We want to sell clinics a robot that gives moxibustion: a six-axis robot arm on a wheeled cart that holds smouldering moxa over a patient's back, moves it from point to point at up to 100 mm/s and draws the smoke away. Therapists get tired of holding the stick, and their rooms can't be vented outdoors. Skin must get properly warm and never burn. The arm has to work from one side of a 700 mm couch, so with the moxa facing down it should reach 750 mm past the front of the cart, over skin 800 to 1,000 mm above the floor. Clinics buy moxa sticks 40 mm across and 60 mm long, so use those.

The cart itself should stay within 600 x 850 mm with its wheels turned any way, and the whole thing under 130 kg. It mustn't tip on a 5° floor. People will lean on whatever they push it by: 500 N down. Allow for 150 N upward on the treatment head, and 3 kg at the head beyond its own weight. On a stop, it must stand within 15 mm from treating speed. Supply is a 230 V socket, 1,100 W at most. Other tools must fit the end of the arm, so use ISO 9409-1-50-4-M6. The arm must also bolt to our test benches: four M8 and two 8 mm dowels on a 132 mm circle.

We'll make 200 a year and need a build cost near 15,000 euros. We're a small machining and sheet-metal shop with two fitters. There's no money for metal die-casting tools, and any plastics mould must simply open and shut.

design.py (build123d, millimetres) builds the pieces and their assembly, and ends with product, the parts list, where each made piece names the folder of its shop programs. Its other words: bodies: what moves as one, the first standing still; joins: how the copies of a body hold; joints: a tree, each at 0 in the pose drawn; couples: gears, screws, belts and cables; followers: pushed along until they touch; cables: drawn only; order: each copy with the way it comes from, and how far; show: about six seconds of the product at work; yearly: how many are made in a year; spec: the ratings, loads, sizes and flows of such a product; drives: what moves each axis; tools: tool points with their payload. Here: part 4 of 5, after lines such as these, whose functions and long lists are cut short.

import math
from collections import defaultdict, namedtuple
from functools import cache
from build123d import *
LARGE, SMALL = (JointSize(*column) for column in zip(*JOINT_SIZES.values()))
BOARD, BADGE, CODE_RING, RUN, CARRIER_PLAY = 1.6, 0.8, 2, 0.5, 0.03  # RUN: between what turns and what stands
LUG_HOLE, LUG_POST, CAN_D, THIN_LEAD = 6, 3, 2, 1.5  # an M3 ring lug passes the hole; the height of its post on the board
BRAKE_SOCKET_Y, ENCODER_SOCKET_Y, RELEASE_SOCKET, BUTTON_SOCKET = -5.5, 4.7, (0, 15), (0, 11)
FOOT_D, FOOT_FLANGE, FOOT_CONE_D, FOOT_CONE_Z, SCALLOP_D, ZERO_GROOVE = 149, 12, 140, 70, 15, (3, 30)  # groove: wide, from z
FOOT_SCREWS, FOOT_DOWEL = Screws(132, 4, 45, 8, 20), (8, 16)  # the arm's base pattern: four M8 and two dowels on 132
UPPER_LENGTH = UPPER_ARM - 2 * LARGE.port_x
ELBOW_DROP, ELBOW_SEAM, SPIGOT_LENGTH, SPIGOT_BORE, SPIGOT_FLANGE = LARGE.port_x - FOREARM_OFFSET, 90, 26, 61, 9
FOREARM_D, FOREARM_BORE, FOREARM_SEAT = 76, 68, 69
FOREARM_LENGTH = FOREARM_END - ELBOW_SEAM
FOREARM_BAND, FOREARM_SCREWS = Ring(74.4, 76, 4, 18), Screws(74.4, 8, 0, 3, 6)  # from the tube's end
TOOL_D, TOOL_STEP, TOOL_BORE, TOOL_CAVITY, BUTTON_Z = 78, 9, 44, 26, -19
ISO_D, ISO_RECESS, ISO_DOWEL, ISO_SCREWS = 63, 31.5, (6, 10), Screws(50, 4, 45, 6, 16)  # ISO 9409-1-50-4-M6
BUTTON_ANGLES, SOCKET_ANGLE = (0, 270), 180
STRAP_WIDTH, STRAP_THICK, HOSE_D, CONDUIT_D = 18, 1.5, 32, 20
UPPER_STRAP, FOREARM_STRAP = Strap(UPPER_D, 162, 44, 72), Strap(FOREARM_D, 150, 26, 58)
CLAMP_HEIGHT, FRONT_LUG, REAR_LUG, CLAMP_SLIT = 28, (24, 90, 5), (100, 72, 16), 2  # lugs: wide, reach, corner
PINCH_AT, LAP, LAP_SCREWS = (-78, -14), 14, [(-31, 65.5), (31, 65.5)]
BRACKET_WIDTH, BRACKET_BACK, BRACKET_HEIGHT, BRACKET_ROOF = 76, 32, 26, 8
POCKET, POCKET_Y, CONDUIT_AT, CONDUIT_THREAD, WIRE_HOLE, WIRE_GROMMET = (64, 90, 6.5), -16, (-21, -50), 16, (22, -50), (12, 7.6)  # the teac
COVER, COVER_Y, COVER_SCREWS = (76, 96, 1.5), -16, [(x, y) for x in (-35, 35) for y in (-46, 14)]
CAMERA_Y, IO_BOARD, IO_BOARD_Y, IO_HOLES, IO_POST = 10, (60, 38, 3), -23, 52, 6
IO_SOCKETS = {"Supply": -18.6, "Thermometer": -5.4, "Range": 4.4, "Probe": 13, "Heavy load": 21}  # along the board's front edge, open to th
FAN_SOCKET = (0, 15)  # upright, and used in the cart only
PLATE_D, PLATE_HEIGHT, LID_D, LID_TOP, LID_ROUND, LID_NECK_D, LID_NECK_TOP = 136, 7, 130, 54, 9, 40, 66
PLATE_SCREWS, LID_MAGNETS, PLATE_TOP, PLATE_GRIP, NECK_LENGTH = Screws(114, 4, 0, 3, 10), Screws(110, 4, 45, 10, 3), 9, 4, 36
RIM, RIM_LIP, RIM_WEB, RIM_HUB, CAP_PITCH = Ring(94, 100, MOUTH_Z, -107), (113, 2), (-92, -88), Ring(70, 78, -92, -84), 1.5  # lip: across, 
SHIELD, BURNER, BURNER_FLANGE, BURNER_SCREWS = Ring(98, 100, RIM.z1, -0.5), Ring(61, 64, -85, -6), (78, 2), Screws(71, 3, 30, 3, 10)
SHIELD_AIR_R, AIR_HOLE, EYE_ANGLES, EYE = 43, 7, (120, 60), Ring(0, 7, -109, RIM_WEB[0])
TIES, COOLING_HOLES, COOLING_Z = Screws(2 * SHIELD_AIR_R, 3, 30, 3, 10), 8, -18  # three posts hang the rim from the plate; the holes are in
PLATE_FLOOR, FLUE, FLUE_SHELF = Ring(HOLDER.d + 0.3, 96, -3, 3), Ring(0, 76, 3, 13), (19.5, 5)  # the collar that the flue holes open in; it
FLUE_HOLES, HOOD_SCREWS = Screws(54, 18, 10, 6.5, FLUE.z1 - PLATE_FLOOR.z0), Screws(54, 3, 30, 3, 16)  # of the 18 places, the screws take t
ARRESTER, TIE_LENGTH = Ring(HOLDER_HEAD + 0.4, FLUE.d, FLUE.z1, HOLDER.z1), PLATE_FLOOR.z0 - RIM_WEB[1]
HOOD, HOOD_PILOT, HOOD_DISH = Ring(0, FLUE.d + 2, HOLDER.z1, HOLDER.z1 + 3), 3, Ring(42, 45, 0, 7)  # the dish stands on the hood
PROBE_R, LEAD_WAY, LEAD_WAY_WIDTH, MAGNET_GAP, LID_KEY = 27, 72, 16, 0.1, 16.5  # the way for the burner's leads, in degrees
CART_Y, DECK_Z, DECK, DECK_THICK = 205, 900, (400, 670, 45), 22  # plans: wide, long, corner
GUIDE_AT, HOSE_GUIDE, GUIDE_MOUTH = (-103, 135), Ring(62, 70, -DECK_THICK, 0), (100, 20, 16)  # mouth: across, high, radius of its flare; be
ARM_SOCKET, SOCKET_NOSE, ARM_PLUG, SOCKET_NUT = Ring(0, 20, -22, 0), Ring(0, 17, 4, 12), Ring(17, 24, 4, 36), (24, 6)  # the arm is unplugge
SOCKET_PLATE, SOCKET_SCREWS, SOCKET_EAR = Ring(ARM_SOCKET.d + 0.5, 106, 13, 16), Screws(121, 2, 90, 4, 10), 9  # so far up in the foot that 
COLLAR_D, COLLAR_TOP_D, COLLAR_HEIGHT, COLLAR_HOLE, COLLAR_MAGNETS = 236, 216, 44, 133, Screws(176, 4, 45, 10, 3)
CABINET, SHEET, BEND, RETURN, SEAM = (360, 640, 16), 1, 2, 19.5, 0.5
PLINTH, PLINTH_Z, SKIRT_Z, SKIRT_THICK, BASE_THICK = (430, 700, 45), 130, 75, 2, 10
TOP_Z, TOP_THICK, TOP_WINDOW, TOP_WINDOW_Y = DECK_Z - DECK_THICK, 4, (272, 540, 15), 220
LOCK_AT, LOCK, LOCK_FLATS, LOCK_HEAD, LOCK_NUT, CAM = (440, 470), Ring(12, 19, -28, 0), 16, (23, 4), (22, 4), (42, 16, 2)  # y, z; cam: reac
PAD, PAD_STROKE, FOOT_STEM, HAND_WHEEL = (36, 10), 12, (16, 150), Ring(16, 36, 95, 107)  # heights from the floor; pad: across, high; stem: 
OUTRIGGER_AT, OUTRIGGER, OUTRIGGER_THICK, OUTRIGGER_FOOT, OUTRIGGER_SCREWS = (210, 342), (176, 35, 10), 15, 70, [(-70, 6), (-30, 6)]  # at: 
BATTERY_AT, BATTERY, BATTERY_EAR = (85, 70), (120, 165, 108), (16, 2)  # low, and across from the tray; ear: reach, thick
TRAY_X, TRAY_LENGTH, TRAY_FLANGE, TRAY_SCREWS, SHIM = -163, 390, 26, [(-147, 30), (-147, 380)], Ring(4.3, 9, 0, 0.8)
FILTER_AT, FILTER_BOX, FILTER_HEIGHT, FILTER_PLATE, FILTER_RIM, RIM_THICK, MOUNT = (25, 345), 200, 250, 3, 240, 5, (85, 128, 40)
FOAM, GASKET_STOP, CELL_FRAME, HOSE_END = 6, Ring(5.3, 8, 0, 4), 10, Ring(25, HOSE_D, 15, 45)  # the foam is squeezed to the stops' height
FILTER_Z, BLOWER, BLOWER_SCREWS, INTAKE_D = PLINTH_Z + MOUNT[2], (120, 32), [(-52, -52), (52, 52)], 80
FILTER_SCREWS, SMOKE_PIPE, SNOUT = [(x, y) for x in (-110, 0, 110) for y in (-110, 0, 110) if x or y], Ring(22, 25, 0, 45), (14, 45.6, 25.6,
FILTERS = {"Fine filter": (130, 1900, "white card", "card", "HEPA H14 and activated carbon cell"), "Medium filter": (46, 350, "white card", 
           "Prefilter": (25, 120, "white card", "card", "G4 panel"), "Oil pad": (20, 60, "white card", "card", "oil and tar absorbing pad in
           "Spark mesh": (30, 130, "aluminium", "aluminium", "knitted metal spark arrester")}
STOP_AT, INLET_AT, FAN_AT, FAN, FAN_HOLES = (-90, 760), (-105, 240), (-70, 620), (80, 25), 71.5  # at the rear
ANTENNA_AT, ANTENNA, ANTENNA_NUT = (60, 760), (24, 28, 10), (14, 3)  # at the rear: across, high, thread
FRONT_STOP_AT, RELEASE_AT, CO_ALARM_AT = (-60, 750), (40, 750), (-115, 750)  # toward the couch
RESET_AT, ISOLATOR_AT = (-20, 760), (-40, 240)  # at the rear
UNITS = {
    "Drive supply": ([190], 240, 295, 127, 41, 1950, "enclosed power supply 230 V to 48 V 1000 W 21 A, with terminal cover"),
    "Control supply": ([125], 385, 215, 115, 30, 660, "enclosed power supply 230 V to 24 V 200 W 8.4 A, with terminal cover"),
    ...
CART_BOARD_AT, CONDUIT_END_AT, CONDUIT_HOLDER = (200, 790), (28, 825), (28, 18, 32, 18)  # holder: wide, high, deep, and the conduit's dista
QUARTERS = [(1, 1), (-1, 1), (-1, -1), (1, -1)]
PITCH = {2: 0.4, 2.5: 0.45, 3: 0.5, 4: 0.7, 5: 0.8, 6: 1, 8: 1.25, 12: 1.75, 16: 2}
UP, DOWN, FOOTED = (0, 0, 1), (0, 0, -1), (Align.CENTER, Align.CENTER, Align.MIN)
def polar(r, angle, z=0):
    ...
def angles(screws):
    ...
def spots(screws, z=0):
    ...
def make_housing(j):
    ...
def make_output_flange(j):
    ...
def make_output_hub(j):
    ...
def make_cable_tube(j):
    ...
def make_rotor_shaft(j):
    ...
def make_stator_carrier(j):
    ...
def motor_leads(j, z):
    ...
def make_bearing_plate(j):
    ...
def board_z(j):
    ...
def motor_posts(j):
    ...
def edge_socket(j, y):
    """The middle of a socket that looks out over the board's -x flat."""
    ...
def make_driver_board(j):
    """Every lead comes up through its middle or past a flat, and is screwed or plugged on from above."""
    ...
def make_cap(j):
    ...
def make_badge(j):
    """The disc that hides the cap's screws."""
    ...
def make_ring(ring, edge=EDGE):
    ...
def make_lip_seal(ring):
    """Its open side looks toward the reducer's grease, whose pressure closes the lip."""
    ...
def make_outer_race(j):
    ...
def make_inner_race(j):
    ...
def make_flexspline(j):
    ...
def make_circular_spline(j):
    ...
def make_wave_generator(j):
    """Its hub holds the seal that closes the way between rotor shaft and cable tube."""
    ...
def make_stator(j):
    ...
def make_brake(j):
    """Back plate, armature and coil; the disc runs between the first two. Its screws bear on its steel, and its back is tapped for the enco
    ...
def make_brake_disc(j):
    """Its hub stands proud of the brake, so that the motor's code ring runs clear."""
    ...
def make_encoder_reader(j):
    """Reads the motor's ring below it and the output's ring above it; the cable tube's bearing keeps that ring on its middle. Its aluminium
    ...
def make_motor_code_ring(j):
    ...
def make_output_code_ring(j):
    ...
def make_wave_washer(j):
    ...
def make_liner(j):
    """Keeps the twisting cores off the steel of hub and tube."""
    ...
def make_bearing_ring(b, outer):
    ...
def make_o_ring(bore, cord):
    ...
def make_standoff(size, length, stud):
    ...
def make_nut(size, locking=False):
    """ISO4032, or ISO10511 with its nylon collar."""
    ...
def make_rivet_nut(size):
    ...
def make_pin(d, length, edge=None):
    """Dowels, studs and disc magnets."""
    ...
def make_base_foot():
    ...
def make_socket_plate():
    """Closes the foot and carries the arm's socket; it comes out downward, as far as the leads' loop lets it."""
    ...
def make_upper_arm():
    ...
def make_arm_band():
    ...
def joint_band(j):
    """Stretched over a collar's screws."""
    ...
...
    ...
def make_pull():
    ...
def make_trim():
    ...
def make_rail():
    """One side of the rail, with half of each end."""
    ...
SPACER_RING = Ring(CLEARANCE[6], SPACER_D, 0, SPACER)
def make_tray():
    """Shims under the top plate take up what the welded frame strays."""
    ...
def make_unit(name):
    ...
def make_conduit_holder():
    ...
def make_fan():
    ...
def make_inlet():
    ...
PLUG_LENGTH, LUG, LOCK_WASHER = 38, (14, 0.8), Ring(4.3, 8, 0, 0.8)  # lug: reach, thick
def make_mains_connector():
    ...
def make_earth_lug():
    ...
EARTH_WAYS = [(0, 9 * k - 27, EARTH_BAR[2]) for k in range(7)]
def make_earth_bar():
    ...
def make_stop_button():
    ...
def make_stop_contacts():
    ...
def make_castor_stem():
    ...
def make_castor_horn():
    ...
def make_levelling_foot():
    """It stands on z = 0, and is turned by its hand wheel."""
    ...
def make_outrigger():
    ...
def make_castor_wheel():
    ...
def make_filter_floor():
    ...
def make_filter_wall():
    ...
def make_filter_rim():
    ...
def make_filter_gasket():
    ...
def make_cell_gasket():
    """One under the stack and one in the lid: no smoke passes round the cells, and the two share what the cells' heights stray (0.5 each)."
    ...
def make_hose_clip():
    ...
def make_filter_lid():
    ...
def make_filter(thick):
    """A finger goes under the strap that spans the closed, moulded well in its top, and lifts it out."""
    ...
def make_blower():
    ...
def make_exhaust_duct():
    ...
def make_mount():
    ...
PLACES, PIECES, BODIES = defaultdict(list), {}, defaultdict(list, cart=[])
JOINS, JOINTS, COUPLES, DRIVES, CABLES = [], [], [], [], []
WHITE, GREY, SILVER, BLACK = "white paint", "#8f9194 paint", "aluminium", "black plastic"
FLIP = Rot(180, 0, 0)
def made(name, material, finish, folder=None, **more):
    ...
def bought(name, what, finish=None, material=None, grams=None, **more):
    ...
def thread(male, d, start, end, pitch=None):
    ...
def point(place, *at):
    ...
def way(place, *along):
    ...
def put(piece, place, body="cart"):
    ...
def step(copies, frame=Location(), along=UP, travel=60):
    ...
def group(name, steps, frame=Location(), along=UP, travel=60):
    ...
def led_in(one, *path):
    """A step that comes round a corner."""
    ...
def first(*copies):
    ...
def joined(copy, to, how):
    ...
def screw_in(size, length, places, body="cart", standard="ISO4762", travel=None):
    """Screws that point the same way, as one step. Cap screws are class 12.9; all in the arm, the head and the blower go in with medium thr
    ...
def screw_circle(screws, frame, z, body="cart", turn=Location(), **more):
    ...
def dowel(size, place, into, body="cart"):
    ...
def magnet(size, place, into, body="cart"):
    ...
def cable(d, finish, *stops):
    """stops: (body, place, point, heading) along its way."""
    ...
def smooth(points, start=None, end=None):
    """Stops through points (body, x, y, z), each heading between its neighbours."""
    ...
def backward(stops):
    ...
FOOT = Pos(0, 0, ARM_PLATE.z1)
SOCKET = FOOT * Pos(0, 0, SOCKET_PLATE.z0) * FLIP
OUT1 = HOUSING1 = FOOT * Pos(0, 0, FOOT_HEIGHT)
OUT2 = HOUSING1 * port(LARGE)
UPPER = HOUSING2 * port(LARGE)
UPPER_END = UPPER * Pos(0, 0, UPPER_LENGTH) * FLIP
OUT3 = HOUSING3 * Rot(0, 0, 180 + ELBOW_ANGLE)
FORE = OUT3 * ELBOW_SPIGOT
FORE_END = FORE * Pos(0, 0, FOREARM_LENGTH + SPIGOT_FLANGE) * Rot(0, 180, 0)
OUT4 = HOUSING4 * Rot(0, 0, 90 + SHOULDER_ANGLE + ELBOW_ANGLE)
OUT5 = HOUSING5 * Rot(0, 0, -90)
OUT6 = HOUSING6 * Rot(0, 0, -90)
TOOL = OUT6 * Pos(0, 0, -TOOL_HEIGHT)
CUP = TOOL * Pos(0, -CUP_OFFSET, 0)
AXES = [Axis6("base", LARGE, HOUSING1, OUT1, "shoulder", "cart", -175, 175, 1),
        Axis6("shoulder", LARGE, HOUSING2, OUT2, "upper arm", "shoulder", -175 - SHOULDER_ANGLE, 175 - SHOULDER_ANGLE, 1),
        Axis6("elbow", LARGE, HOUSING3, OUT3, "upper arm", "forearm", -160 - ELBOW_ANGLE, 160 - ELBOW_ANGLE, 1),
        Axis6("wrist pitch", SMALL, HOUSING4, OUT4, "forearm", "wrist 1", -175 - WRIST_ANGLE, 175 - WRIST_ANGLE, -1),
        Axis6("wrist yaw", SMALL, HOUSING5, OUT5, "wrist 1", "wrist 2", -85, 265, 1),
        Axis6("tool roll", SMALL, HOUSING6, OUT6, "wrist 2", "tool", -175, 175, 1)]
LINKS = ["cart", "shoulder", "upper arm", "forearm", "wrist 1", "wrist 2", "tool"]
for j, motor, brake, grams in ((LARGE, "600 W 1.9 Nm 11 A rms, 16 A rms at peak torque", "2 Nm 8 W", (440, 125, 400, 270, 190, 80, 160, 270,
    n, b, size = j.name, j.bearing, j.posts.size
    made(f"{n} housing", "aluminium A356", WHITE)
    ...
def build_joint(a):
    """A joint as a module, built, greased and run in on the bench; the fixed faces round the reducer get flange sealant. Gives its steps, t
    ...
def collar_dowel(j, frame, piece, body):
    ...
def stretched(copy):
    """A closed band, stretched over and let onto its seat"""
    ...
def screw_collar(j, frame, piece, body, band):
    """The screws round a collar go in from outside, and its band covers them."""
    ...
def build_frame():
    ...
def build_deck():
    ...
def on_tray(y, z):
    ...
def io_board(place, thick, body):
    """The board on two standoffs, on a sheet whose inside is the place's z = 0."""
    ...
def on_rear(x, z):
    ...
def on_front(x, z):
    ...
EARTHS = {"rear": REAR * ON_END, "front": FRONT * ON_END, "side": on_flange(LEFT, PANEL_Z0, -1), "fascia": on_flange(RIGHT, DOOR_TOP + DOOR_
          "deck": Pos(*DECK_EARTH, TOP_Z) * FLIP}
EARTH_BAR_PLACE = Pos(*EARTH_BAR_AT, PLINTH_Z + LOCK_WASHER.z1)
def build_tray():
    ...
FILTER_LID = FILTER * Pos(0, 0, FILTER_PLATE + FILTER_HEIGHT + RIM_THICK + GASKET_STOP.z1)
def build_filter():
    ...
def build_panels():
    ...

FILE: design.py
def build_head():
    made("Head bracket", "aluminium 6061-T6", "#dfe0e2 paint")
    made("Sensor cover", "aluminium 5052-H32", SILVER)
    made("Cup clamp", "aluminium 6061-T6", WHITE)
    made("Burner plate", "aluminium 6061-T6", SILVER)
    made("Cup neck", "aluminium 6061-T6", SILVER)
    for name in ("Cup shell", "Cup lid"):
        made(name, "PC V0", "white plastic")
    made("Mouth rim", "aluminium 6061-T6", SILVER, threads=[thread(False, RIM_HUB.bore, (0, 0, RIM_HUB.z0), (0, 0, RIM_HUB.z1), CAP_PITCH)])
    made("Hood", "aluminium 6061-T6", SILVER)
    for name in ("Heat shield", "Burner", "Ash cap", "Grate", "Moxa holder", "Follower"):
        made(name, "stainless steel 304", "stainless steel")
    PIECES["Ash cap"]["threads"] = [thread(True, RIM_HUB.bore, (0, 0, RIM_HUB.z1), (0, 0, CAP_RELIEF.z1), CAP_PITCH)]
    bought("Burner washer", "mica insulating washer 78x61x3", "#b9a98a plastic", "mica", 14)
    bought("Insulation", "ceramic fibre sleeve 100x2.5", "white felt", "felt", 18)
    bought("Ash screen", "stainless wire cloth disc, 30 mesh, 0.68 mm openings, 65 % open", "stainless steel", "stainless steel 304", 1.5)
    bought("Arrester", "pressed ring of knitted stainless wire 76x47x8, porous, a spark arrester", "stainless steel", "stainless steel 304", 20)
    bought("Moxa stick", "moxa stick 40x60", "#8a7a4a card", "card", 30)
    for name, what, finish, material, grams in (("Igniter", "ceramic glow igniter 24 V 60 W", "#e6e0d2 plastic", "ceramic", 12), ("Flue probe", "Pt1000 temperature probe 500 C", "stainless steel", "stainless steel 304", 6),
                                                ("Thermal fuse", "thermal fuse 84 C 10 A in a sleeve", "stainless steel", "stainless steel 304", 5)):
        bought(name, f"{what}, M6", finish, material, grams, threads=[thread(True, 6, (0, 0, 0), (0, 0, -6))])
    bought("Rim post", f"hexagon standoff M{TIES.size}x{TIE_LENGTH}, male and female", "stainless steel", "stainless steel 304", 17,
           threads=[thread(True, TIES.size, (0, 0, 0), (0, 0, -6)), thread(False, TIES.size, (0, 0, TIE_LENGTH), (0, 0, TIE_LENGTH - 7))])
    bought("Lead grommet", f"split sealing grommet for a {AIR_HOLE} hole and a 2 lead", "black rubber", "rubber FKM", 0.7)
    for name, what in zip(EYES, ("infrared thermopile array probe, 32x24 zones", "time-of-flight distance probe, 8x8 zones")):
        bought(name, f"{what}, field 110 degrees, 3.3 V, I2C, M6", "stainless steel", "stainless steel 304", 3, threads=[thread(True, 6, (0, 0, 0), (0, 0, 8))])
    bought("Wire grommet", "split push-in grommet for a {} hole and a {} loom".format(*WIRE_GROMMET), "white plastic", "rubber EPDM", 1)
    bought("Conduit fitting", f"conduit fitting M{CONDUIT_THREAD}x1.5 for 20 mm conduit", "white plastic", "PA6", 8, threads=[thread(True, CONDUIT_THREAD, (0, 0, 0), (0, 0, -BRACKET_ROOF), 1.5)])
    bought("Camera", "stereo depth camera module 5 V 2 W, USB", BLACK, "aluminium", 22, threads=[thread(False, 2.5, (x * CAMERA_HOLES / 2, 0, 0), (x * CAMERA_HOLES / 2, 0, 5)) for x in (-1, 1)])
    part = lambda piece, z=0: put(piece, CUP * Pos(0, 0, z), "tool")
    floor, outside = TOOL * Pos(0, 0, -BRACKET_HEIGHT), TOOL * Pos(0, 0, -BRACKET_HEIGHT - COVER[2])
    sensors = [first(put("Sensor cover", outside, "tool")),
               step(put("Camera", floor * Pos(0, CAMERA_Y, 0), "tool")),
               screw_in(2.5, 5, [outside * Pos(x, y, 0) * FLIP for x, y in CAMERA_SCREWS], "tool", "ISO7380"), *io_board(floor * Pos(0, IO_BOARD_Y, 0), COVER[2], "tool")]
    neck, clamp, plate, lid, bracket = part("Cup neck"), part("Cup clamp"), part("Burner plate"), part("Cup lid"), put("Head bracket", TOOL, "tool")
    joined(clamp, neck, "clamp")
    disc = (LID_MAGNETS.size, LID_MAGNETS.length)  # grade SH, for 150 C; the lid is tipped off by its neck
    below = [magnet(disc, CUP * Pos(at), plate, "tool") for at in spots(LID_MAGNETS, PLATE_HEIGHT - LID_MAGNETS.length)]
    above = [magnet(disc, CUP * Pos(at), lid, "tool") for at in spots(LID_MAGNETS, PLATE_HEIGHT + MAGNET_GAP)]
    JOINS.extend([a, b, "magnet"] for a, b in zip(above, below))
    follower, stick, unscrewed = put("Follower", CUP, "feed"), put("Moxa stick", CUP, "ash cap"), 360 * (RIM_HUB.z1 - RIM_HUB.z0) / CAP_PITCH
    JOINTS.append({"name": "ash cap", "type": "screw", "on": "tool", "moves": "ash cap", "at": point(CUP, 0, 0, RIM_HUB.z0), "axis": way(CUP, *DOWN), "pitch": CAP_PITCH, "range": [0, unscrewed], "comes_out": True})
    JOINTS.append({"name": "feed", "type": "slide", "on": "tool", "moves": "feed", "at": point(CUP, 0, 0, FOLLOWER_STEP), "axis": way(CUP, *DOWN), "range": FEED})
    burner = [first(plate), step(below), step(part("Burner washer"), along=DOWN), step(part("Burner"), along=DOWN), screw_circle(BURNER_SCREWS, CUP, BURNER.z1 - BURNER_FLANGE[1], "tool", FLIP),
              step([put("Rim post", CUP * Pos(at) * FLIP, "tool") for at in spots(TIES, PLATE_FLOOR.z0)], along=DOWN), step([put(name, CUP * Pos(at), "tool") for name, at in PROBE_SPOTS.items()], travel=110),
              step([joined(put("Lead grommet", CUP * Pos(x, y, PLATE_FLOOR.z1), "tool"), plate, "press") for x, y, _ in EYES.values()]),
              step(part("Moxa holder"), travel=110), step(part("Arrester")), step(follower), step(part("Hood")), screw_circle(HOOD_SCREWS, CUP, HOOD.z1, "tool")]
    shell, (ash_cap, screen, grate) = joined(part("Cup shell"), neck, "glue"), (put(name, CUP, "ash cap") for name in ("Ash cap", "Ash screen", "Grate"))
    sieve = [first(ash_cap), step(joined(screen, ash_cap, "weld")), step(joined(grate, ash_cap, "weld"))]  # both are spot-welded round their rim
    rim = [first(part("Mouth rim")), step([put(name, CUP * Pos(at), "tool") for name, at in EYES.items()], along=DOWN)]
    cup = [first(neck), step(shell, along=DOWN), step(clamp), step(part("Insulation"), travel=130), step(part("Heat shield"), travel=130), *group("burner", burner, travel=120),
           screw_circle(PLATE_SCREWS, CUP, PLATE_GRIP, "tool"), *group("mouth rim", rim, along=DOWN), screw_circle(TIES, CUP, RIM_WEB[0], "tool", FLIP, travel=40),
           screw_in(5, 16, [CUP * Pos(5.5 - FRONT_LUG[0] / 2, *PINCH_AT) * Rot(0, -90, 0)], "tool")]
    return [*group("bracket", [first(bracket), step(put("Conduit fitting", TOOL * Pos(*CONDUIT_AT, 0), "tool")),
                               step(joined(put("Wire grommet", TOOL * Pos(*WIRE_HOLE, 0), "tool"), bracket, "press"))], along=DOWN),
            screw_circle(ISO_SCREWS, TOOL, -BRACKET_ROOF, "tool", FLIP), *group("sensors", sensors, along=DOWN),
            screw_in(3, 6, [outside * Pos(x, y, 0) * FLIP for x, y in COVER_SCREWS], "tool", "ISO7380"), *group("cup", cup, along=(0, -1, 0)),
            screw_in(5, 14, [CUP * Pos(x, y, 5.5 - BRACKET_HEIGHT) * FLIP for x, y in LAP_SCREWS], "tool"),
            *group("ash cap", [*sieve, step(joined(stick, grate, "rests"))], along=DOWN, travel=100),
            *group("lid", [first(lid), step(above, along=DOWN)])]


def on_tool_flange(angle):
    return OUT6 * Plane(polar(TOOL_D / 2 - 3, angle, BUTTON_Z), z_dir=polar(1, angle)).location


def build_arm(arm_plate):
    for name in ("Base foot", "Upper arm", "Elbow"):
        made(name, "aluminium A356", WHITE)
    for name in ("Forearm", "Wrist spigot"):
        made(name, "aluminium 6061-T6", WHITE)
    made("Tool flange", "aluminium 6061-T6", SILVER)
    made("Collar", "ABS", "white plastic")
    made("Arm band", "silicone", "#7d848c plastic")
    for name in ("Joint band", "Forearm band", "Wrist band"):
        made(name, "silicone", "white plastic")
    made("Flange band", "silicone", "#9aa0a6 plastic", "wrist_band")
    bought("Teach button", "sealed push button M10x1, 24 V 0.1 A", BLACK, "PA6", 5, threads=[thread(True, 10, (0, 0, 0), (0, 0, -14), 1)])
    bought("Tool socket", "panel socket M8x1, 4 poles, 60 V 4 A", "brass", "brass", 7, threads=[thread(True, 8, (0, 0, 0), (0, 0, -14), 1)])
    made("Socket plate", "aluminium 5052-H32", SILVER)
    bought("Arm socket", "hybrid panel socket M20x1.5, keyed, 2 pins 60 V 30 A and 4 signal pins", "nickel", "brass", 45,
           threads=[thread(True, ARM_SOCKET.d, (0, 0, ARM_SOCKET.z1), (0, 0, ARM_SOCKET.z0), 1.5), thread(True, SOCKET_NOSE.d, (0, 0, SOCKET_NOSE.z0), (0, 0, SOCKET_NOSE.z1), 1)])
    bought("Socket nut", "lock nut M20x1.5 for cable glands", "nickel", "brass", 9, threads=[thread(False, ARM_SOCKET.d, (0, 0, 0), (0, 0, SOCKET_NUT[1]), 1.5)])
    bought("Arm plug", "hybrid cable plug M17x1, keyed, 2 shrouded contacts 60 V 30 A and 4 signal contacts", "nickel", "brass", 40,
           threads=[thread(False, ARM_PLUG.bore, (0, 0, ARM_PLUG.z0), (0, 0, SOCKET_NOSE.z1 + 2), 1)])
    foot, collar = put("Base foot", FOOT), put("Collar", Pos(0, 0, DECK_Z))
    magnets = [joined(magnet((COLLAR_MAGNETS.size, COLLAR_MAGNETS.length), FOOT * Pos(at), collar), arm_plate, "magnet") for at in spots(COLLAR_MAGNETS)]
    socket = [first(put("Socket plate", FOOT)), step(put("Arm socket", SOCKET), along=DOWN), step(put("Socket nut", FOOT * Pos(0, 0, SOCKET_PLATE.z1)))]
    base = [first(foot), collar_dowel(LARGE, OUT1, foot, "cart"), *group("socket", socket, along=DOWN), screw_circle(SOCKET_SCREWS, FOOT, SOCKET_PLATE.z0, turn=FLIP, standard="ISO7380", travel=30)]
    steps = [*group("foot", base), screw_circle(FOOT_SCREWS, FOOT, FOOT_FLANGE, travel=100),
             *group("collar", [first(collar), step(magnets, along=DOWN)], travel=120)]
    modules, closings, housings = zip(*(build_joint(a) for a in AXES))
    module = lambda k, frame, along: group(AXES[k].name + " joint", modules[k], frame, along)
    elbow, flange, s = put("Elbow", OUT3, "forearm"), put("Tool flange", OUT6, "tool"), FOREARM_SCREWS
    upper, tube = put("Upper arm", UPPER, "upper arm"), joined(put("Forearm", FORE, "forearm"), elbow, "glue")
    pin = dowel(CROSS_PIN, FORE * Pos(FOREARM_D / 2 - CROSS_PIN[1], 0, CROSS_PIN_Z) * Rot(0, 90, 0), tube, "forearm")
    forearm = [first(elbow), collar_dowel(LARGE, OUT3, elbow, "forearm"), step(tube, FORE), step(pin, FORE, (1, 0, 0)), step(put("Wrist spigot", FORE_END, "forearm"), FORE),
               *(screw_in(s.size, s.length, [FORE * Plane(polar(s.circle / 2, a, FOREARM_LENGTH - FOREARM_SCREWS_Z), z_dir=polar(1, a)).location], "forearm", "ISO10642") for a in angles(s)),
               stretched(put("Forearm band", FORE_END * Pos(0, 0, SPIGOT_FLANGE), "forearm"))]
    tool = [first(flange), collar_dowel(SMALL, OUT6, flange, "tool"), step(dowel(ISO_DOWEL, TOOL * Pos(0, ISO_SCREWS.circle / 2, -ISO_DOWEL[1] / 2), flange, "tool"), along=DOWN),
            *(step(put(name, place := on_tool_flange(angle), "tool"), place) for name, angle in (*(("Teach button", a) for a in BUTTON_ANGLES), ("Tool socket", SOCKET_ANGLE)))]
    # From the base to the tool, each module and link is plugged into a collar, or takes one over its end; any of them comes off again by that ring of screws
    upper_arm = [first(upper), *module(1, UPPER, DOWN), *screw_collar(LARGE, UPPER, housings[1], "upper arm", "Arm band"),
                 *module(2, UPPER_END, DOWN), *screw_collar(LARGE, UPPER_END, housings[2], "upper arm", "Arm band")]
    steps += [*module(0, OUT1, UP), *screw_collar(LARGE, OUT1, foot, "cart", "Joint band"), *group("upper arm", upper_arm, OUT2), *screw_collar(LARGE, OUT2, housings[0], "shoulder", "Joint band"),
              *group("forearm", forearm, OUT3, DOWN), *screw_collar(LARGE, OUT3, elbow, "forearm", "Joint band")]
    for k, frame in ((3, FORE_END), (4, OUT4), (5, OUT5)):
        steps += [*module(k, frame, DOWN), *screw_collar(SMALL, frame, housings[k], AXES[k].holder, "Wrist band")]
    steps += [*group("tool flange", tool, OUT6, DOWN), *screw_collar(SMALL, OUT6, flange, "tool", "Flange band"), *sum(closings, []), *build_head()]
    for name, strap, frame, start, link, body in (("Upper strap", UPPER_STRAP, UPPER, LARGE.port_x, upper, "upper arm"), ("Forearm strap", FOREARM_STRAP, FORE, ELBOW_SEAM, tube, "forearm")):
        bought(name, f"hook-and-loop strap {STRAP_WIDTH} wide, for a {strap.tube_d} tube and two hoses", "#ecebf5 fabric", "fabric", 8)
        steps.append({"put": [joined(put(name, frame * Pos(0, 0, strap.along - start), body), link, "tie")], "in_place": "wound"})
    return steps + [led_in(first(put("Arm plug", SOCKET)), (0, 0, -260), (300, 0, 0))]  # by hand, through the door's opening


def build_outriggers():
    """They go on last, because they stand in the end panels' way."""
    made("Outrigger", "mild steel S235", GREY)
    (d, top), (ox, oy), half, steps = FOOT_STEM, OUTRIGGER_AT, OUTRIGGER_THICK / 2, []
    bought("Levelling foot", f"levelling foot with M{d} stem, {PAD[0]} mm rubber pad and hand wheel", "zinc steel", "steel", 280, threads=[thread(True, d, (0, 0, HAND_WHEEL.z1), (0, 0, top))])
    for k, (x, y) in enumerate(QUARTERS, 1):
        place = Pos(x * ox, CART_Y + y * oy, PLINTH_Z + half) * Rot(90 + 90 * y, 90 - 90 * x, 0) * Pos(0, 0, -half)
        foot = Pos(x * (ox + OUTRIGGER_FOOT), CART_Y + y * oy, 0)
        steps += group(f"outrigger {k}", [first(put("Outrigger", place)), step(put("Levelling foot", foot, f"foot {k}"), along=DOWN, travel=160)])
        steps.append(screw_in(8, 25, [Pos(a, b, PLINTH_Z + OUTRIGGER_THICK) for a, b in OUTRIGGER_THREADS[2 * k - 2:2 * k]]))
        JOINTS.append({"name": f"foot {k}", "type": "screw", "on": "cart", "moves": f"foot {k}", "at": point(foot, 0, 0, PLINTH_Z), "axis": list(UP), "pitch": PITCH[d], "range": [0, 360 * PAD_STROKE / PITCH[d]]})
    return steps


FRAME_STEPS = build_frame()
DECK_STEPS, ARM_PLATE_COPY = build_deck()
ORDER = FRAME_STEPS + DECK_STEPS + build_tray() + build_filter() + build_arm(ARM_PLATE_COPY) + build_panels() + build_outriggers()
JOINTS.sort(key=lambda joint: LINKS.index(joint["on"]) if joint["on"] in LINKS else len(LINKS))


def terminal(name, along=0, copy=0):
    """Where a wire leaves a unit's terminals, downward."""
    ys, z, _, high, deep = UNITS[name][:5]
    return (TRAY_X + SHEET + 0.75 * deep, ys[copy] + along, z - high / 2 + 14)


def wire(d, finish, start, *points, leave=DOWN, arrive=UP, body="cart"):
    cable(d, finish, *smooth([(body, *p) for p in (start, *points)], leave, arrive))


def between(d, finish, a, b, x):
    """From one unit's terminals to another's, in a loop that stands off the tray at x."""
    def loop(p, to, sense):
        """Down out of the unit, and round toward the other end."""
        out = Vector(x - p[0], 0.3 * (to[1] - p[1])).normalized()
        turn = (Vector(p) + (out + DOWN) * r, out) if to[2] > p[2] - 60 else (Vector(p) + (0.3 * out + DOWN) * r, out + DOWN)
        return [("cart", Location(), at, sense * Vector(heading)) for at, heading in ((p, DOWN), turn)]
    r = 12 + 3 * d
    lift = 0 if abs(a[2] - b[2]) > 60 else -r
    middle = ("cart", Location(), (x, (a[1] + b[1]) / 2, (a[2] + b[2]) / 2 + lift), Vector(0, b[1] - a[1], b[2] - a[2]))
    stops = 1 if math.dist(a, b) < 3.5 * r else 2  # between neighbours it hangs in one bight
    cable(d, finish, *loop(a, b, 1)[:stops], middle, *reversed(loop(b, a, -1)[:stops]))


# The bus is three loose leads: a core for each pole, and the CAN pair. Each has its angle in the cable tubes
CORES = [("red plastic", 60), ("black rubber", -60), ("green plastic", 180)]


def core_d(j, k):
    return j.bus_d if k < 2 else CAN_D


def board_top(j):
    return board_z(j) + BOARD


def core_end(j, k, outer=False):
    """On its post, under an M3 screw, or in the inner or the outer CAN socket."""
    return Vector(*j.bus_posts[k], board_top(j) + LUG_POST + j.bus_d / 2) if k < 2 else Vector(*j.can_sockets[outer], board_top(j) + 2)


def up_tube(a, angle, r):
    """From the output flange to the tube's top, wound once round: the joint's turn only opens or closes that lay, and no lead is drawn taut."""
    j, lay, count = a.size, 360 + (a.housing.inverse() * a.out).orientation.Z, 6
    low, high = j.hub.z0, j.tube.z1 - 2
    turn = lambda i: angle + lay * (1 - i / count)
    heading = lambda i: Vector(polar(r * math.radians(lay) * (0 < i < count), turn(i) - 90, high - low))
    return [(a.driven if 2 * i < count else a.holder, a.housing, polar(r, turn(i), low + (high - low) * i / count), heading(i)) for i in range(count + 1)]


def through_shaft(a, k):
    """A lead of the bus from the output side to the board."""
    j, r = a.size, 0.7 * a.size.bus_d
    end = core_end(j, k)
    top = Vector(*polar(r, CORES[k][1])[:2], end.Z)
    toward = (end - top).normalized()
    return [*up_tube(a, CORES[k][1], r), (a.holder, a.housing, top + toward * (3 * core_d(j, k) + 1), toward), (a.holder, a.housing, end, toward)]


def through_port(a, k):
    """A lead of the bus from the board, down past the motor's flat, and out through the side port."""
    j, start = a.size, core_end(a.size, k, outer=True)
    x, y, bend = j.flat_x + j.bus_d / 2 + 0.4, 0.4 * start.Y, 3.4 * j.bus_d
    stops = [(start, (x - start.X, y - start.Y, 0)), ((x, y, start.Z - bend), DOWN), ((x, y, j.port_z + bend + 2), DOWN), ((x + bend, 0.5 * y, j.port_z + 2), (1, 0, 0))]
    return [(a.holder, a.housing, at, heading) for at, heading in stops]

def joint_leads(a):
    """Three motor leads in glass sleeving, with ring lugs, come up through the bearing plate and round the board's edge, like the plugged leads of brake and encoders."""
    j, lead = a.size, lambda d, finish, *stops: cable(d, finish, *((a.holder, a.housing, at, heading) for at, heading in stops))
    top, edge = board_top(j) + LUG_POST + j.lead_d / 2, -j.board_flats[2] - j.lead_d / 2 - 0.8
    for (x, y, z), post in zip(motor_leads(j, j.winding.z1), motor_posts(j)):
        lead(j.lead_d, "red plastic", ((x, y, z), UP), ((x, y, j.brake.z0 + 2), UP), ((x, edge, board_z(j) - 0.5), UP), ((*post, top), (post[0] - x, post[1] - edge, 0)))
    for y, z in ((BRAKE_SOCKET_Y, j.brake.z1 - 4), (ENCODER_SOCKET_Y, j.brake.z1 + 2)):
        x, side = edge_socket(j, y)[0], -math.sqrt((j.brake.d / 2) ** 2 - y ** 2)
        lead(THIN_LEAD, "blue plastic", ((side, y, z), (-1, 0, 0)), ((-j.board_flats[1] - 3, y, board_z(j) - 2), UP), ((x, y, board_top(j) + 2), (1, 0, 0)))


def down_to_socket(a, socket, angle, r):
    """A thin lead from the output side to a socket beside the board's hole."""
    return [*up_tube(a, angle, r), (a.holder, a.housing, (*socket, board_top(a.size) + 2), (*socket, 0))]


def lay_arm_cables():
    a1, a2, a3, a4, a5, a6 = AXES
    for a in AXES:
        joint_leads(a)
    def from_socket(angle, r):
        """Once round the inside of the foot: the socket plate can be drawn out by 150."""
        round_foot = [("cart", FOOT, polar(r, angle + 90 * k + 45, 50 + 2 * k), polar(1, angle + 90 * k + 135)) for k in range(5)]
        return [("cart", SOCKET, polar(4, -angle, ARM_SOCKET.z0), DOWN), ("cart", FOOT, polar(18, angle, 49), polar(1, angle + 15)), *round_foot, ("cart", FOOT, polar(19, angle + 115, 65), polar(1, angle + 250, 0.4))]
    for k, (finish, angle) in enumerate(CORES):
        large, small, lane = core_d(LARGE, k), core_d(SMALL, k), (4, -4, 0)[k]
        cable(large, finish, *from_socket(angle, 32 + 4 * k), *through_shaft(a1, k))
        cable(large, finish, *through_port(a1, k), *through_shaft(a2, k))
        cable(large, finish, *through_port(a2, k), ("upper arm", UPPER, (15 + lane, 0, UPPER_LENGTH / 2), UP), *backward(through_port(a3, k)))
        cable(small, finish, *backward(through_shaft(a3, k)), ("forearm", OUT3, (50, lane, -ELBOW_DROP), (1, 0, 0)), ("forearm", FORE, (10, lane, FOREARM_LENGTH / 2), UP), *backward(through_port(a4, k)))
        for a, b in ((a4, a5), (a5, a6)):
            cable(small, finish, *backward([*through_port(b, k), *through_shaft(a, k)]))
    cable(THIN_LEAD, "yellow plastic", *from_socket(120, 44), *down_to_socket(a1, RELEASE_SOCKET, 120, 4))
    inner = lambda angle: ("tool", OUT6, polar(TOOL_D / 2 - 17, angle, BUTTON_Z), polar(-1, angle))
    for k, (finish, _) in enumerate(CORES):
        cable(core_d(SMALL, k), finish, inner(SOCKET_ANGLE), *through_shaft(a6, k))
    for angle, lay in zip(BUTTON_ANGLES, (0, 120)):
        cable(1.2, "blue plastic", inner(angle), *down_to_socket(a6, BUTTON_SOCKET, lay, 2.7))


def lay_cables():
    here, rear = Location(), CART_Y + CABINET[1] / 2
    start = terminal("Terminal block", -45)
    wire(10, "black rubber", start, (-104, start[1] - 4, start[2] - 36), (-55, 225, 470), (0, 170, 560), (10, 60, 740), (0, 0, TOP_Z - 40), point(SOCKET, 0, 0, ARM_PLUG.z1))
    def strap_stop(strap, frame, start, body, k):
        return (body, *point(frame, *strapped(strap)[k], strap.along - start))
    def held(stops):
        for k, (body, _, at, _) in enumerate(stops):
            for strap, frame, start, name in straps:
                if any(list(at) == list(strap_stop(strap, frame, start, name, i)[1:]) for i in (0, 1)):
                    stops[k] = (body, here, at, way(frame, *DOWN))
        return stops
    straps = fore, upper = (FOREARM_STRAP, FORE, ELBOW_SEAM, "forearm"), (UPPER_STRAP, UPPER, LARGE.port_x, "upper arm")
    # Between the straps each has a loop that reaches round the fully folded elbow
    # Both slide in the deck's guide, and have their reserve in the cabinet: the hose in a turn that falls all the way to the filter, the conduit in a hanging loop.
    # Wound round the base at -175 with the upper arm level, they draw 210 and 100 of the 400 and 600 that lie there
    (hx, hy, _), (cx, cy, _) = (Vector(GUIDE_AT) + Vector(polar(r, 45)) for r in (-11, 17))
    in_holder = lambda z, x=0, y=0: (TRAY_X + SHEET + CONDUIT_HOLDER[3] + x, CONDUIT_END_AT[0] + y, CONDUIT_END_AT[1] + z)
    cable(HOSE_D, "white plastic", *held(smooth([
        ("tool", *point(CUP, 0, 0, LID_TOP)), ("tool", *point(CUP, 0, 0, LID_NECK_TOP + 12)), ("tool", 104, -628, 1802), ("wrist 2", 82, -520, 1863), ("wrist 1", 56, -405, 1868), ("forearm", 40, -316, 1810),
        ("forearm", 38, -284, 1700), strap_stop(*fore, 1), ("forearm", 31, -194, 1540), ("upper arm", -16, -46, 1537), ("upper arm", 23, 36, 1515), ("upper arm", 103, 55, 1469), ("upper arm", 176, -14, 1377), strap_stop(*upper, 1),
        ("upper arm", 115, 40, 1165), ("shoulder", 20, 95, 1105), ("cart", -80, 118, 1025), ("cart", hx, hy, DECK_Z + 20), ("cart", hx, hy, TOP_Z - 10), ("cart", -100, 85, 765), ("cart", -35, 0, 705),
        ("cart", 80, -10, 680), ("cart", 145, 90, 660), ("cart", 125, 215, 640), ("cart", 55, 315, 585), ("cart", *point(FILTER_LID, 0, 0, SMOKE_PIPE.z1))], UP, DOWN)))
    cable(CONDUIT_D, "white plastic", *held(smooth([
        ("tool", *point(TOOL, *CONDUIT_AT, 16)), ("tool", 94, -580, 1755), ("tool", 116, -575, 1813), ("wrist 2", 152, -512, 1852), ("wrist 1", 164, -420, 1830), ("wrist 1", 151, -347, 1762),
        ("forearm", 100, -320, 1672), strap_stop(*fore, 0), ("forearm", 52, -196, 1522), ("upper arm", 21, -67, 1515), ("upper arm", 79, 1, 1490), ("upper arm", 156, -19, 1430), ("upper arm", 185, -58, 1342), strap_stop(*upper, 0),
        ("upper arm", 178, 25, 1184), ("upper arm", 172, 120, 1130), ("shoulder", 120, 140, 1062), ("shoulder", 40, 147, 1020), ("cart", -30, 150, 992), ("cart", -72, 149, 960), ("cart", cx, cy, DECK_Z + 10), ("cart", cx, cy, TOP_Z - 10),
        ("cart", -65, 178, 740), ("cart", -45, 178, 610), ("cart", -48, 152, 555), ("cart", -55, 98, 532), ("cart", -68, 42, 555), ("cart", -84, 16, 612), ("cart", -128, 16, 725), ("cart", *in_holder(-20)), ("cart", *in_holder(15))], UP, UP)))
    # Inside the conduit: 24 V and CAN to the head's board, the camera's lead, the igniter's own core, and the tube that brings the suction under the lid to its switch
    for d, to, turn, *route in ((4, terminal("Terminal block", -30), 0, (-100, 50, 800), (-90, 190, 620), (-92, 245, 465)), (4, terminal("Computer", -50), 90, (-108, 62, 800), (-96, 200, 640), (-100, 245, 582)),
                                (2.5, terminal("Igniter timer", -5), 180, (-115, 50, 790), (-135, 130, 735), (-118, 232, 732)), (3, terminal("Suction switch", -15), 270, (-118, 36, 790), (-125, 48, 745))):
        x, y, _ = polar(4, turn)
        wire(d, "black rubber", in_holder(15, x, y), in_holder(32, x + 16, y + 6), in_holder(15, x + 32, y + 12), *route, to, leave=UP)
    head = lambda *at: point(TOOL, *at)
    io_top, front, (fx, fy) = IO_POST + BOARD - BRACKET_HEIGHT, IO_BOARD_Y - IO_BOARD[1] / 2, CONDUIT_AT
    socket = lambda name, high: head(IO_SOCKETS[name], front + 1, io_top + high)
    wire(2.5, "black rubber", head(fx, fy - 2, 16), head(fx, fy - 2, -6), socket("Supply", 3), arrive=(0, 1, 0), body="tool")
    wire(2, "black rubber", head(fx + 2, fy + 1, 16), head(fx + 2, fy + 1, -3), head(-12, -42, -9.5), head(-3, -30, -10), head(0, -14, -12), head(0, CAMERA_Y - CAMERA[1] / 2, -17), arrive=(0, 1, -0.5), body="tool")
    channel_way, lead_z, probe_z = CUP * Rot(0, 0, LEAD_WAY), (PLATE_FLOOR.z1 + PLATE_HEIGHT) / 2, FLUE_SHELF[1] + 4
    def to_bracket(side, turn):
        """Through the plate's channel and the bracket's grommet."""
        x, y, _ = Vector(WIRE_HOLE) + Vector(polar(2.6, turn))
        return [*(point(channel_way, r, side, lead_z) for r in (56, 63, 70)), point(channel_way, 82, side, 12), head(x, y - 2, 10), head(x, y, 2), head(x, y, -BRACKET_ROOF)]
    on_probe = lambda name, r=PROBE_R + 3.7, turn=0: polar(r, PROBES[name][0] + turn, probe_z)
    up_from = lambda name: [(*EYES[name][:2], z) for z in (EYE.z1 + 8, PLATE_FLOOR.z0, PLATE_FLOOR.z1 + 3)]
    for start, leave, side, turn, to in ((up_from("Range sensor") + [polar(48, 63, 12)], UP, -6.6, 240, "Range"), ([on_probe("Flue probe"), polar(44, 67, 8)], polar(1, 68), -4.2, 300, "Probe"),
                                         ([on_probe("Igniter"), polar(38, 84, 9), polar(46, 75, 7)], polar(1, 90), 1.8, 60, "Heavy load"),
                                         ([on_probe("Thermal fuse"), polar(38, 104, 9), polar(43, 87, 9)], polar(1, 112), 4.2, 120, "Heavy load"),
                                         (up_from("Skin thermometer") + [polar(43, 110, 14), polar(43, 90, 15), polar(48, 80, 11)], UP, 6.6, 180, "Thermometer")):
        way_in = to_bracket(side, turn)
        across = [head((WIRE_HOLE[0] + IO_SOCKETS[to]) / 2, WIRE_HOLE[1] - 3, io_top + 2)] * (IO_SOCKETS[to] < 10)
        wire(2, "white plastic", *(point(CUP, *p) for p in start), *way_in, *across, socket(to, 2), leave=way(CUP, *leave), arrive=(0, 1, 0), body="tool")
    wire(2, "white plastic", point(CUP, *on_probe("Igniter", PROBE_R, 8)), point(CUP, *on_probe("Thermal fuse", PROBE_R, -8)), leave=(-1, 0, 0), arrive=(-1, -0.4, 0), body="tool")
    wire(3, "white plastic", point(channel_way, 44, -1.2, 28), point(channel_way, 45, -1.2, 15), *to_bracket(-1.2, 0), head(12, -57, -21), head(fx + 11, fy - 5, -21), head(fx, fy + 3, -BRACKET_ROOF), head(fx - 2, fy + 2, 16), body="tool")
    # Cabinet
    t, inlet = terminal, (INLET_AT[0], rear - 45, INLET_AT[1])
    wire(7, "black rubber", (INLET_AT[0], rear + PLUG_LENGTH + 3, INLET_AT[1] - 12), (INLET_AT[0], rear + 105, 180), (INLET_AT[0], rear + 170, 40), (INLET_AT[0], rear + 280, 4), leave=(0, 1, 0), arrive=(0, 1, 0))
    wire(6, "black rubber", inlet, (-105, 420, 260), (-105, 385, 420), (-112, 345, 465), t("Terminal block", 45), leave=(0, -1, 0))
    ways = [point(EARTH_BAR_PLACE, *at) for at in reversed(EARTH_WAYS)]
    wire(2.5, "yellow plastic", (*inlet[:2], inlet[2] - 15), (-112, 460, 205), ways[0], leave=(0, -1, 0), arrive=DOWN)
    routes = {"rear": [(-132, 512, 180), (-126, 470, 172)], "side": [(-168, 408, 150), (-140, 425, 172)],
              "door": [(160, -47, 146), (135, -50, 175), (100, -56, 150), (60, -55, 134), (-40, -20, 134), (-75, 100, 134), (-95, 180, 134), (-100, 330, 134), (-100, 400, 140), (-104, 428, 162)],
              "fascia": [(160, 400, 725), (150, 440, 690), (60, 500, 560), (-90, 490, 400), (-100, 440, 300)], "deck": [(95, 125, 860), (60, 150, 800), (-60, 185, 400), (-100, 240, 200), (-108, 385, 185)],
              "front": [(134, -104, 178), (110, -82, 145), (60, -70, 134), (-50, -30, 134), (-85, 100, 134), (-104, 180, 134), (-112, 320, 134), (-112, 350, 136), (-113, 385, 162)]}
    for (name, route), (x, y, z) in zip(routes.items(), ways[1:]):  # the door's lead lies in a loop
        lug = ("door" if name == "door" else "cart", *point(EARTHS[name], LUG[0], 0, LOCK_WASHER.z1 + 2))
        cable(2.5, "yellow plastic", *smooth([lug, *(("cart", *p) for p in (*route, (x, y, z + 16), (x, y, z)))], way(EARTHS[name], 1, 0, 0), DOWN))
    second = lambda along: t("Contactor", along, 1)
    for d, a, b, x in ((6, t("Terminal block", 30), t("Drive supply", 10), -104), (6, t("Terminal block", 38), t("Control supply", 90), -112),  # 230 V
                       (6, t("Drive supply", -120), t("Contactor", -15), -90), (6, t("Contactor", -5), second(5), -85), (6, second(15), t("Soft start", 12), -60),  # 48 V
                       (6, t("Soft start", -12), t("Terminal block", -15), -75), (5, t("Terminal block", 0), t("Brake shunt"), -110),
                       (5, t("Control supply", 40), t("Backup module", -24), -100), (4, t("Backup module", 24), t("Terminal block", -22), -100), (4, t("Backup module", -16), t("Safety relay", -6), -85),  # 24 V
                       (4, t("Backup module", -8), t("Arm controller", -60), -70), (4, t("Backup module", 16), t("Computer", -20), -75),
                       (3, t("Safety relay", -9), t("Contactor", 8), -70), (3, t("Safety relay"), second(-12), -100), (3, t("Contactor", 16), t("Terminal block", -34), -50),  # stop circuit
                       (3, second(-4), t("Terminal block", -8), -66), (3, t("Terminal block", 10), t("Brake shunt", 25), -118), (3, t("Safety relay", 6), t("Arm controller"), -70),
                       (3, t("Safety relay", 3), t("Suction switch"), -85), (3, t("Suction switch", 15), t("Igniter timer"), -118), (3, t("Arm controller", 45), t("Igniter timer", 5), -85),  # igniter
                       (4, t("Arm controller", 30), t("Terminal block", -38), -70), (4, t("Arm controller", 60), t("Computer", -65), -100), (4, t("Computer", 40), t("Access point"), -85)):
        between(d, "black rubber", a, b, x)
    board = lambda y: (TRAY_X + SHEET + IO_POST + BOARD + 3, CART_BOARD_AT[0] + y, CART_BOARD_AT[1] - IO_BOARD[1] / 2 + 1)
    wire(4, "black rubber", board(IO_SOCKETS["Supply"]), (-135, 190, 735), (-88, 205, 670), (-88, 240, 460), (-105, 240, 440), t("Terminal block", -52))
    wire(3, "red plastic", board(IO_SOCKETS["Heavy load"]), (-135, 215, 735), (-70, 170, 500), (-20, 160, 220), (10, 190, FILTER_Z - 16), (FILTER_AT[0], FILTER_AT[1] - BLOWER[0] / 2, FILTER_Z - 16), arrive=(0, 1, 0))
    wire(2.5, "red plastic", point(on_tray(*CART_BOARD_AT), *FAN_SOCKET, IO_POST + BOARD + 3), (-100, 212, 810), (-80, 275, 795), (-80, 420, 710), (FAN_AT[0], rear - 14, FAN_AT[1] + FAN[0] / 2), leave=(1, 0, 0), arrive=DOWN)
    behind = lambda place: point(place, 0, 0, -SHEET - 50)
    wire(4, "yellow plastic", behind(on_rear(*STOP_AT)), (-80, 380, 720), (-70, 190, 470), (-100, 145, 445), t("Safety relay", 9), leave=(0, -1, 0))
    wire(4, "yellow plastic", behind(on_front(*FRONT_STOP_AT)), (-60, 0, 710), (-65, 100, 470), (-95, 128, 440), t("Safety relay", -3), leave=(0, 1, 0))
    wire(4, "yellow plastic", behind(on_front(*RELEASE_AT)), (30, 0, 700), (-50, 210, 480), (-95, 258, 460), t("Terminal block", -27), leave=(0, 1, 0))
    wire(3, "blue plastic", behind(on_front(*CO_ALARM_AT)), (-112, -20, 700), (-106, 10, 625), (-102, 50, 575), t("Arm controller", -30), leave=(0, 1, 0))
    wire(3, "black rubber", point(on_rear(*ANTENNA_AT), 0, 0, -12), (40, 450, 750), (-90, 360, 725), (-130, 348, 730), t("Access point", 25), leave=(0, -1, 0))
    wire(4, "blue plastic", behind(on_rear(*RESET_AT)), (-30, 390, 720), (-75, 215, 480), (-95, 150, 432), t("Safety relay", 10), leave=(0, -1, 0))
    isolator = lambda x: point(on_rear(*ISOLATOR_AT), x, 0, -SHEET - 50)
    wire(5, "red plastic", (BATTERY_AT[0] - 30, BATTERY_AT[1] + 20, PLINTH_Z + BATTERY[2]), (10, 130, 280), (-75, 200, 250), (-90, 300, 235), (-92, 425, 230), (-76, 458, 228), isolator(8), leave=UP, arrive=(1, 0.4, 0))
    wire(5, "red plastic", isolator(-8), (-78, 458, 255), (-92, 420, 280), (-88, 260, 380), (-100, 200, 435), t("Backup module"), leave=(-1, -0.6, 0.2))


lay_arm_cables()
lay_cables()


def treating(base=0, shoulder=0, elbow=0, yaw=0, roll=0, seconds=1.0):
    return {"move": {"base": base, "shoulder": shoulder, "elbow": elbow, "wrist pitch": -shoulder - elbow, "wrist yaw": yaw, "tool roll": roll}, "seconds": seconds}


def copies(name, piece):
    return [place * piece for place in PLACES[name]]


if __name__ == "__main__":
    assembly = Compound(children=[
        *copies("Base plate", make_base_plate()),  # Base plate
        *copies("Castor boss", make_castor_boss()),  # Castor boss
        *copies("Skirt", make_skirt()),  # Skirt
        *copies("Post", make_post()),  # Post
        *copies("Cross tube", make_cross_tube()),  # Cross tube
        *copies("Top plate", make_top_plate()),  # Top plate
        *copies("Rivet nut M4", make_rivet_nut(4)),  # Rivet nut M4
        *copies("Rivet nut M6", make_rivet_nut(6)),  # Rivet nut M6
        *copies("Castor stem", make_castor_stem()),  # Castor stem
        *copies("Castor horn", make_castor_horn()),  # Castor horn
        *copies("Castor wheel", make_castor_wheel()),  # Castor wheel
        *copies("Levelling foot", make_levelling_foot()),  # Levelling foot
        *copies("Outrigger", make_outrigger()),  # Outrigger
        *copies("Hinge pin half", make_hinge_half(upper=False)),  # Hinge pin half
        *copies("Hinge socket half", make_hinge_half(upper=True)),  # Hinge socket half
        *copies("Lock body", make_lock_body()),  # Lock body
        *copies("Lock plug", make_lock_plug()),  # Lock plug
        *copies("Lock ring nut", make_ring_nut(LOCK.d, *LOCK_NUT)),  # Lock ring nut
        *copies("Lock cam", make_lock_cam()),  # Lock cam
        *copies("Battery", make_battery()),  # Battery
        *copies("Backup module", make_unit("Backup module")),  # Backup module
        *copies("Antenna", make_antenna()),  # Antenna
        *copies("Antenna nut", make_ring_nut(ANTENNA[2], *ANTENNA_NUT)),  # Antenna nut
        *copies("Release button", make_panel_part(22, 30, 10, 16)),  # Release button
        *copies("Release contacts", make_stop_contacts()),  # Release contacts
        *copies("CO sensor", make_panel_part(22, 30, 10, 16)),  # CO sensor
        *copies("CO alarm", make_stop_contacts()),  # CO alarm
        *copies("Reset button", make_panel_part(22, 30, 10, 16)),  # Reset button
        *copies("Reset contacts", make_stop_contacts()),  # Reset contacts
        *copies("Battery switch", make_panel_part(22, 30, 16, 16)),  # Battery switch
        *copies("Battery contacts", make_stop_contacts()),  # Battery contacts
        *copies("Deck", make_deck()),  # Deck
        *copies("Station plate", make_station_plate()),  # Station plate
        *copies("Station ring", make_station_ring()),  # Station ring
        *copies("Ash comb", make_ash_comb()),  # Ash comb
        *copies("Hose guide", make_hose_guide()),  # Hose guide
        *copies("Lock washer", make_band(LOCK_WASHER)),  # Lock washer
        *copies("Earth lug", make_earth_lug()),  # Earth lug
        *copies("Arm plate", make_arm_plate()),  # Arm plate
        *copies("Socket plate", make_socket_plate()),  # Socket plate
        *copies("Arm socket", make_arm_socket()),  # Arm socket
        *copies("Socket nut", make_ring_nut(ARM_SOCKET.d, *SOCKET_NUT)),  # Socket nut
        *copies("Arm plug", make_arm_plug()),  # Arm plug
        *copies("Tray", make_tray()),  # Tray
        *copies("Drive supply", make_unit("Drive supply")),  # Drive supply
        *copies("Control supply", make_unit("Control supply")),  # Control supply
        *copies("Brake shunt", make_unit("Brake shunt")),  # Brake shunt
        *copies("Contactor", make_unit("Contactor")),  # Contactor
        *copies("Safety relay", make_unit("Safety relay")),  # Safety relay
        *copies("Terminal block", make_unit("Terminal block")),  # Terminal block
        *copies("Soft start", make_unit("Soft start")),  # Soft start
        *copies("Suction switch", make_unit("Suction switch")),  # Suction switch
        *copies("Igniter timer", make_unit("Igniter timer")),  # Igniter timer
        *copies("Conduit holder", make_conduit_holder()),  # Conduit holder
        *copies("Arm controller", make_unit("Arm controller")),  # Arm controller
        *copies("Computer", make_unit("Computer")),  # Computer
        *copies("Access point", make_unit("Access point")),  # Access point
        *copies("Board standoff", make_standoff(2.5, IO_POST, 0)),  # Board standoff
        *copies("IO board", make_io_board()),  # IO board
        *copies("Earth bar", make_earth_bar()),  # Earth bar
        *copies("Shim", make_band(SHIM)),  # Shim
        *copies("Filter floor", make_filter_floor()),  # Filter floor
        *copies("Filter wall", make_filter_wall()),  # Filter wall
        *copies("Filter rim", make_filter_rim()),  # Filter rim
        *copies("Blower", make_blower()),  # Blower
        *copies("Filter lid", make_filter_lid()),  # Filter lid
        *copies("Exhaust duct", make_exhaust_duct()),  # Exhaust duct
        *copies("Rubber mount", make_mount()),  # Rubber mount
        *copies("Cell gasket", make_cell_gasket()),  # Cell gasket
        *copies("Fine filter", make_filter(FILTERS["Fine filter"][0])),  # Fine filter
        *copies("Medium filter", make_filter(FILTERS["Medium filter"][0])),  # Medium filter
        *copies("Prefilter", make_filter(FILTERS["Prefilter"][0])),  # Prefilter
        *copies("Oil pad", make_filter(FILTERS["Oil pad"][0])),  # Oil pad
        *copies("Spark mesh", make_filter(FILTERS["Spark mesh"][0])),  # Spark mesh
        *copies("Smoke pipe", make_band(SMOKE_PIPE)),  # Smoke pipe
        *copies("Hose end", make_band(HOSE_END)),  # Hose end
        *copies("Filter gasket", make_filter_gasket()),  # Filter gasket
        *copies("Gasket stop", make_band(GASKET_STOP)),  # Gasket stop
        *copies("Hose clip", make_hose_clip()),  # Hose clip
        *copies("Rear panel", make_rear_panel()),  # Rear panel
        *copies("Earth stud", make_pin(4, 10)),  # Earth stud
        *copies("Mains inlet", make_inlet()),  # Mains inlet
        *copies("Lock nut M3", make_nut(3, locking=True)),  # Lock nut M3
        *copies("Stop button", make_stop_button()),  # Stop button
        *copies("Stop contacts", make_stop_contacts()),  # Stop contacts
        *copies("Fan", make_fan()),  # Fan
        *copies("Lock nut M4", make_nut(4, locking=True)),  # Lock nut M4
        *copies("Mains connector", make_mains_connector()),  # Mains connector
        *copies("Fascia", make_fascia()),  # Fascia
        *copies("Door", make_door()),  # Door
        *copies("Door pull", make_pull()),  # Door pull
        *copies("Front panel", make_front_panel()),  # Front panel
        *copies("Side panel", make_side_panel()),  # Side panel
        *copies("Trim", make_trim()),  # Trim
        *copies("Rail spacer", make_band(SPACER_RING)),  # Rail spacer
        *copies("Rail", make_rail()),  # Rail
        *copies("Base foot", make_base_foot()),  # Base foot
        *copies("Collar", make_collar()),  # Collar
        *copies("Large output flange", make_output_flange(LARGE)),  # Large output flange
        *copies("Large housing", make_housing(LARGE)),  # Large housing
        *copies("Large output hub", make_output_hub(LARGE)),  # Large output hub
        *copies("Large stator carrier", make_stator_carrier(LARGE)),  # Large stator carrier
        *copies("Large rotor shaft", make_rotor_shaft(LARGE)),  # Large rotor shaft
        *copies("Large cable tube", make_cable_tube(LARGE)),  # Large cable tube
        *copies("Large bearing plate", make_bearing_plate(LARGE)),  # Large bearing plate
        *copies("Large stator", make_stator(LARGE)),  # Large stator
        *copies("Large rotor", make_ring(LARGE.rotor)),  # Large rotor
        *copies("Large flexspline", make_flexspline(LARGE)),  # Large flexspline
        *copies("Large wave generator", make_wave_generator(LARGE)),  # Large wave generator
        *copies("Large bearing outer ring", make_bearing_ring(LARGE.front_ball, outer=True)),  # Large bearing outer ring
        *copies("Large bearing inner ring", make_bearing_ring(LARGE.front_ball, outer=False)),  # Large bearing inner ring
        *copies("Large guide outer ring", make_bearing_ring(LARGE.guide, outer=True)),  # Large guide outer ring
        *copies("Large guide inner ring", make_bearing_ring(LARGE.guide, outer=False)),  # Large guide inner ring
        *copies("Large outer race", make_outer_race(LARGE)),  # Large outer race
        *copies("Large inner race", make_inner_race(LARGE)),  # Large inner race
        *copies("Large mouth seal", make_o_ring(*LARGE.mouth_seal)),  # Large mouth seal
        *copies("Large tube seal", make_lip_seal(LARGE.tube_seal)),  # Large tube seal
        *copies("Large liner", make_liner(LARGE)),  # Large liner
        *copies("Large circular spline", make_circular_spline(LARGE)),  # Large circular spline
        *copies("Large shaft seal", make_lip_seal(LARGE.shaft_seal)),  # Large shaft seal
        *copies("Large wave washer", make_wave_washer(LARGE)),  # Large wave washer
        *copies("Large brake", make_brake(LARGE)),  # Large brake
        *copies("Large brake disc", make_brake_disc(LARGE)),  # Large brake disc
        *copies("Large motor code ring", make_motor_code_ring(LARGE)),  # Large motor code ring
        *copies("Large encoder reader", make_encoder_reader(LARGE)),  # Large encoder reader
        *copies("Large output code ring", make_output_code_ring(LARGE)),  # Large output code ring
        *copies("Large lower standoff", make_standoff(LARGE.posts.size, LARGE.lower_post, LARGE.posts.length)),  # Large lower standoff
        *copies("Large driver board", make_driver_board(LARGE)),  # Large driver board
        *copies("Large upper standoff", make_standoff(LARGE.posts.size, LARGE.upper_post, 6)),  # Large upper standoff
        *copies("Large cap seal", make_o_ring(LARGE.bore_d, LARGE.cord)),  # Large cap seal
        *copies("Large cap", make_cap(LARGE)),  # Large cap
        *copies("Large badge", make_badge(LARGE)),  # Large badge
        *copies("Elbow", make_elbow()),  # Elbow
        *copies("Forearm", make_forearm()),  # Forearm
        *copies("Upper arm", make_upper_arm()),  # Upper arm
        *copies("Tool flange", make_tool_flange()),  # Tool flange
        *copies("Teach button", make_panel_part(10, 13, 4, 14)),  # Teach button
        *copies("Tool socket", make_panel_part(8, 11, 4, 14, 5)),  # Tool socket
        *copies("Small output flange", make_output_flange(SMALL)),  # Small output flange
        *copies("Small housing", make_housing(SMALL)),  # Small housing
        *copies("Small output hub", make_output_hub(SMALL)),  # Small output hub
        *copies("Small stator carrier", make_stator_carrier(SMALL)),  # Small stator carrier
        *copies("Small rotor shaft", make_rotor_shaft(SMALL)),  # Small rotor shaft
        *copies("Small cable tube", make_cable_tube(SMALL)),  # Small cable tube
        *copies("Small bearing plate", make_bearing_plate(SMALL)),  # Small bearing plate
        *copies("Small stator", make_stator(SMALL)),  # Small stator
        *copies("Small rotor", make_ring(SMALL.rotor)),  # Small rotor
        *copies("Small flexspline", make_flexspline(SMALL)),  # Small flexspline
        *copies("Small wave generator", make_wave_generator(SMALL)),  # Small wave generator
        *copies("Small bearing outer ring", make_bearing_ring(SMALL.front_ball, outer=True)),  # Small bearing outer ring
        *copies("Small bearing inner ring", make_bearing_ring(SMALL.front_ball, outer=False)),  # Small bearing inner ring
        *copies("Small guide outer ring", make_bearing_ring(SMALL.guide, outer=True)),  # Small guide outer ring
        *copies("Small guide inner ring", make_bearing_ring(SMALL.guide, outer=False)),  # Small guide inner ring
        *copies("Small outer race", make_outer_race(SMALL)),  # Small outer race
        *copies("Small inner race", make_inner_race(SMALL)),  # Small inner race
        *copies("Small mouth seal", make_o_ring(*SMALL.mouth_seal)),  # Small mouth seal
        *copies("Small tube seal", make_lip_seal(SMALL.tube_seal)),  # Small tube seal
        *copies("Small liner", make_liner(SMALL)),  # Small liner
        *copies("Small circular spline", make_circular_spline(SMALL)),  # Small circular spline
        *copies("Small shaft seal", make_lip_seal(SMALL.shaft_seal)),  # Small shaft seal
        *copies("Small wave washer", make_wave_washer(SMALL)),  # Small wave washer
        *copies("Small brake", make_brake(SMALL)),  # Small brake
        *copies("Small brake disc", make_brake_disc(SMALL)),  # Small brake disc
        *copies("Small motor code ring", make_motor_code_ring(SMALL)),  # Small motor code ring
        *copies("Small encoder reader", make_encoder_reader(SMALL)),  # Small encoder reader
        *copies("Small output code ring", make_output_code_ring(SMALL)),  # Small output code ring
        *copies("Small lower standoff", make_standoff(SMALL.posts.size, SMALL.lower_post, SMALL.posts.length)),  # Small lower standoff
        *copies("Small driver board", make_driver_board(SMALL)),  # Small driver board
        *copies("Small upper standoff", make_standoff(SMALL.posts.size, SMALL.upper_post, 6)),  # Small upper standoff
        *copies("Small cap seal", make_o_ring(SMALL.bore_d, SMALL.cord)),  # Small cap seal
        *copies("Small cap", make_cap(SMALL)),  # Small cap
        *copies("Small badge", make_badge(SMALL)),  # Small badge
        *copies("Flange band", make_band(joint_band(SMALL))),  # Flange band

        *copies("Wrist band", make_band(joint_band(SMALL))),  # Wrist band
        *copies("Joint band", make_joint_band()),  # Joint band
        *copies("Wrist spigot", make_wrist_spigot()),  # Wrist spigot
        *copies("Arm band", make_arm_band()),  # Arm band
        *copies("Forearm band", make_band(FOREARM_BAND)),  # Forearm band
        *copies("Sensor cover", make_sensor_cover()),  # Sensor cover
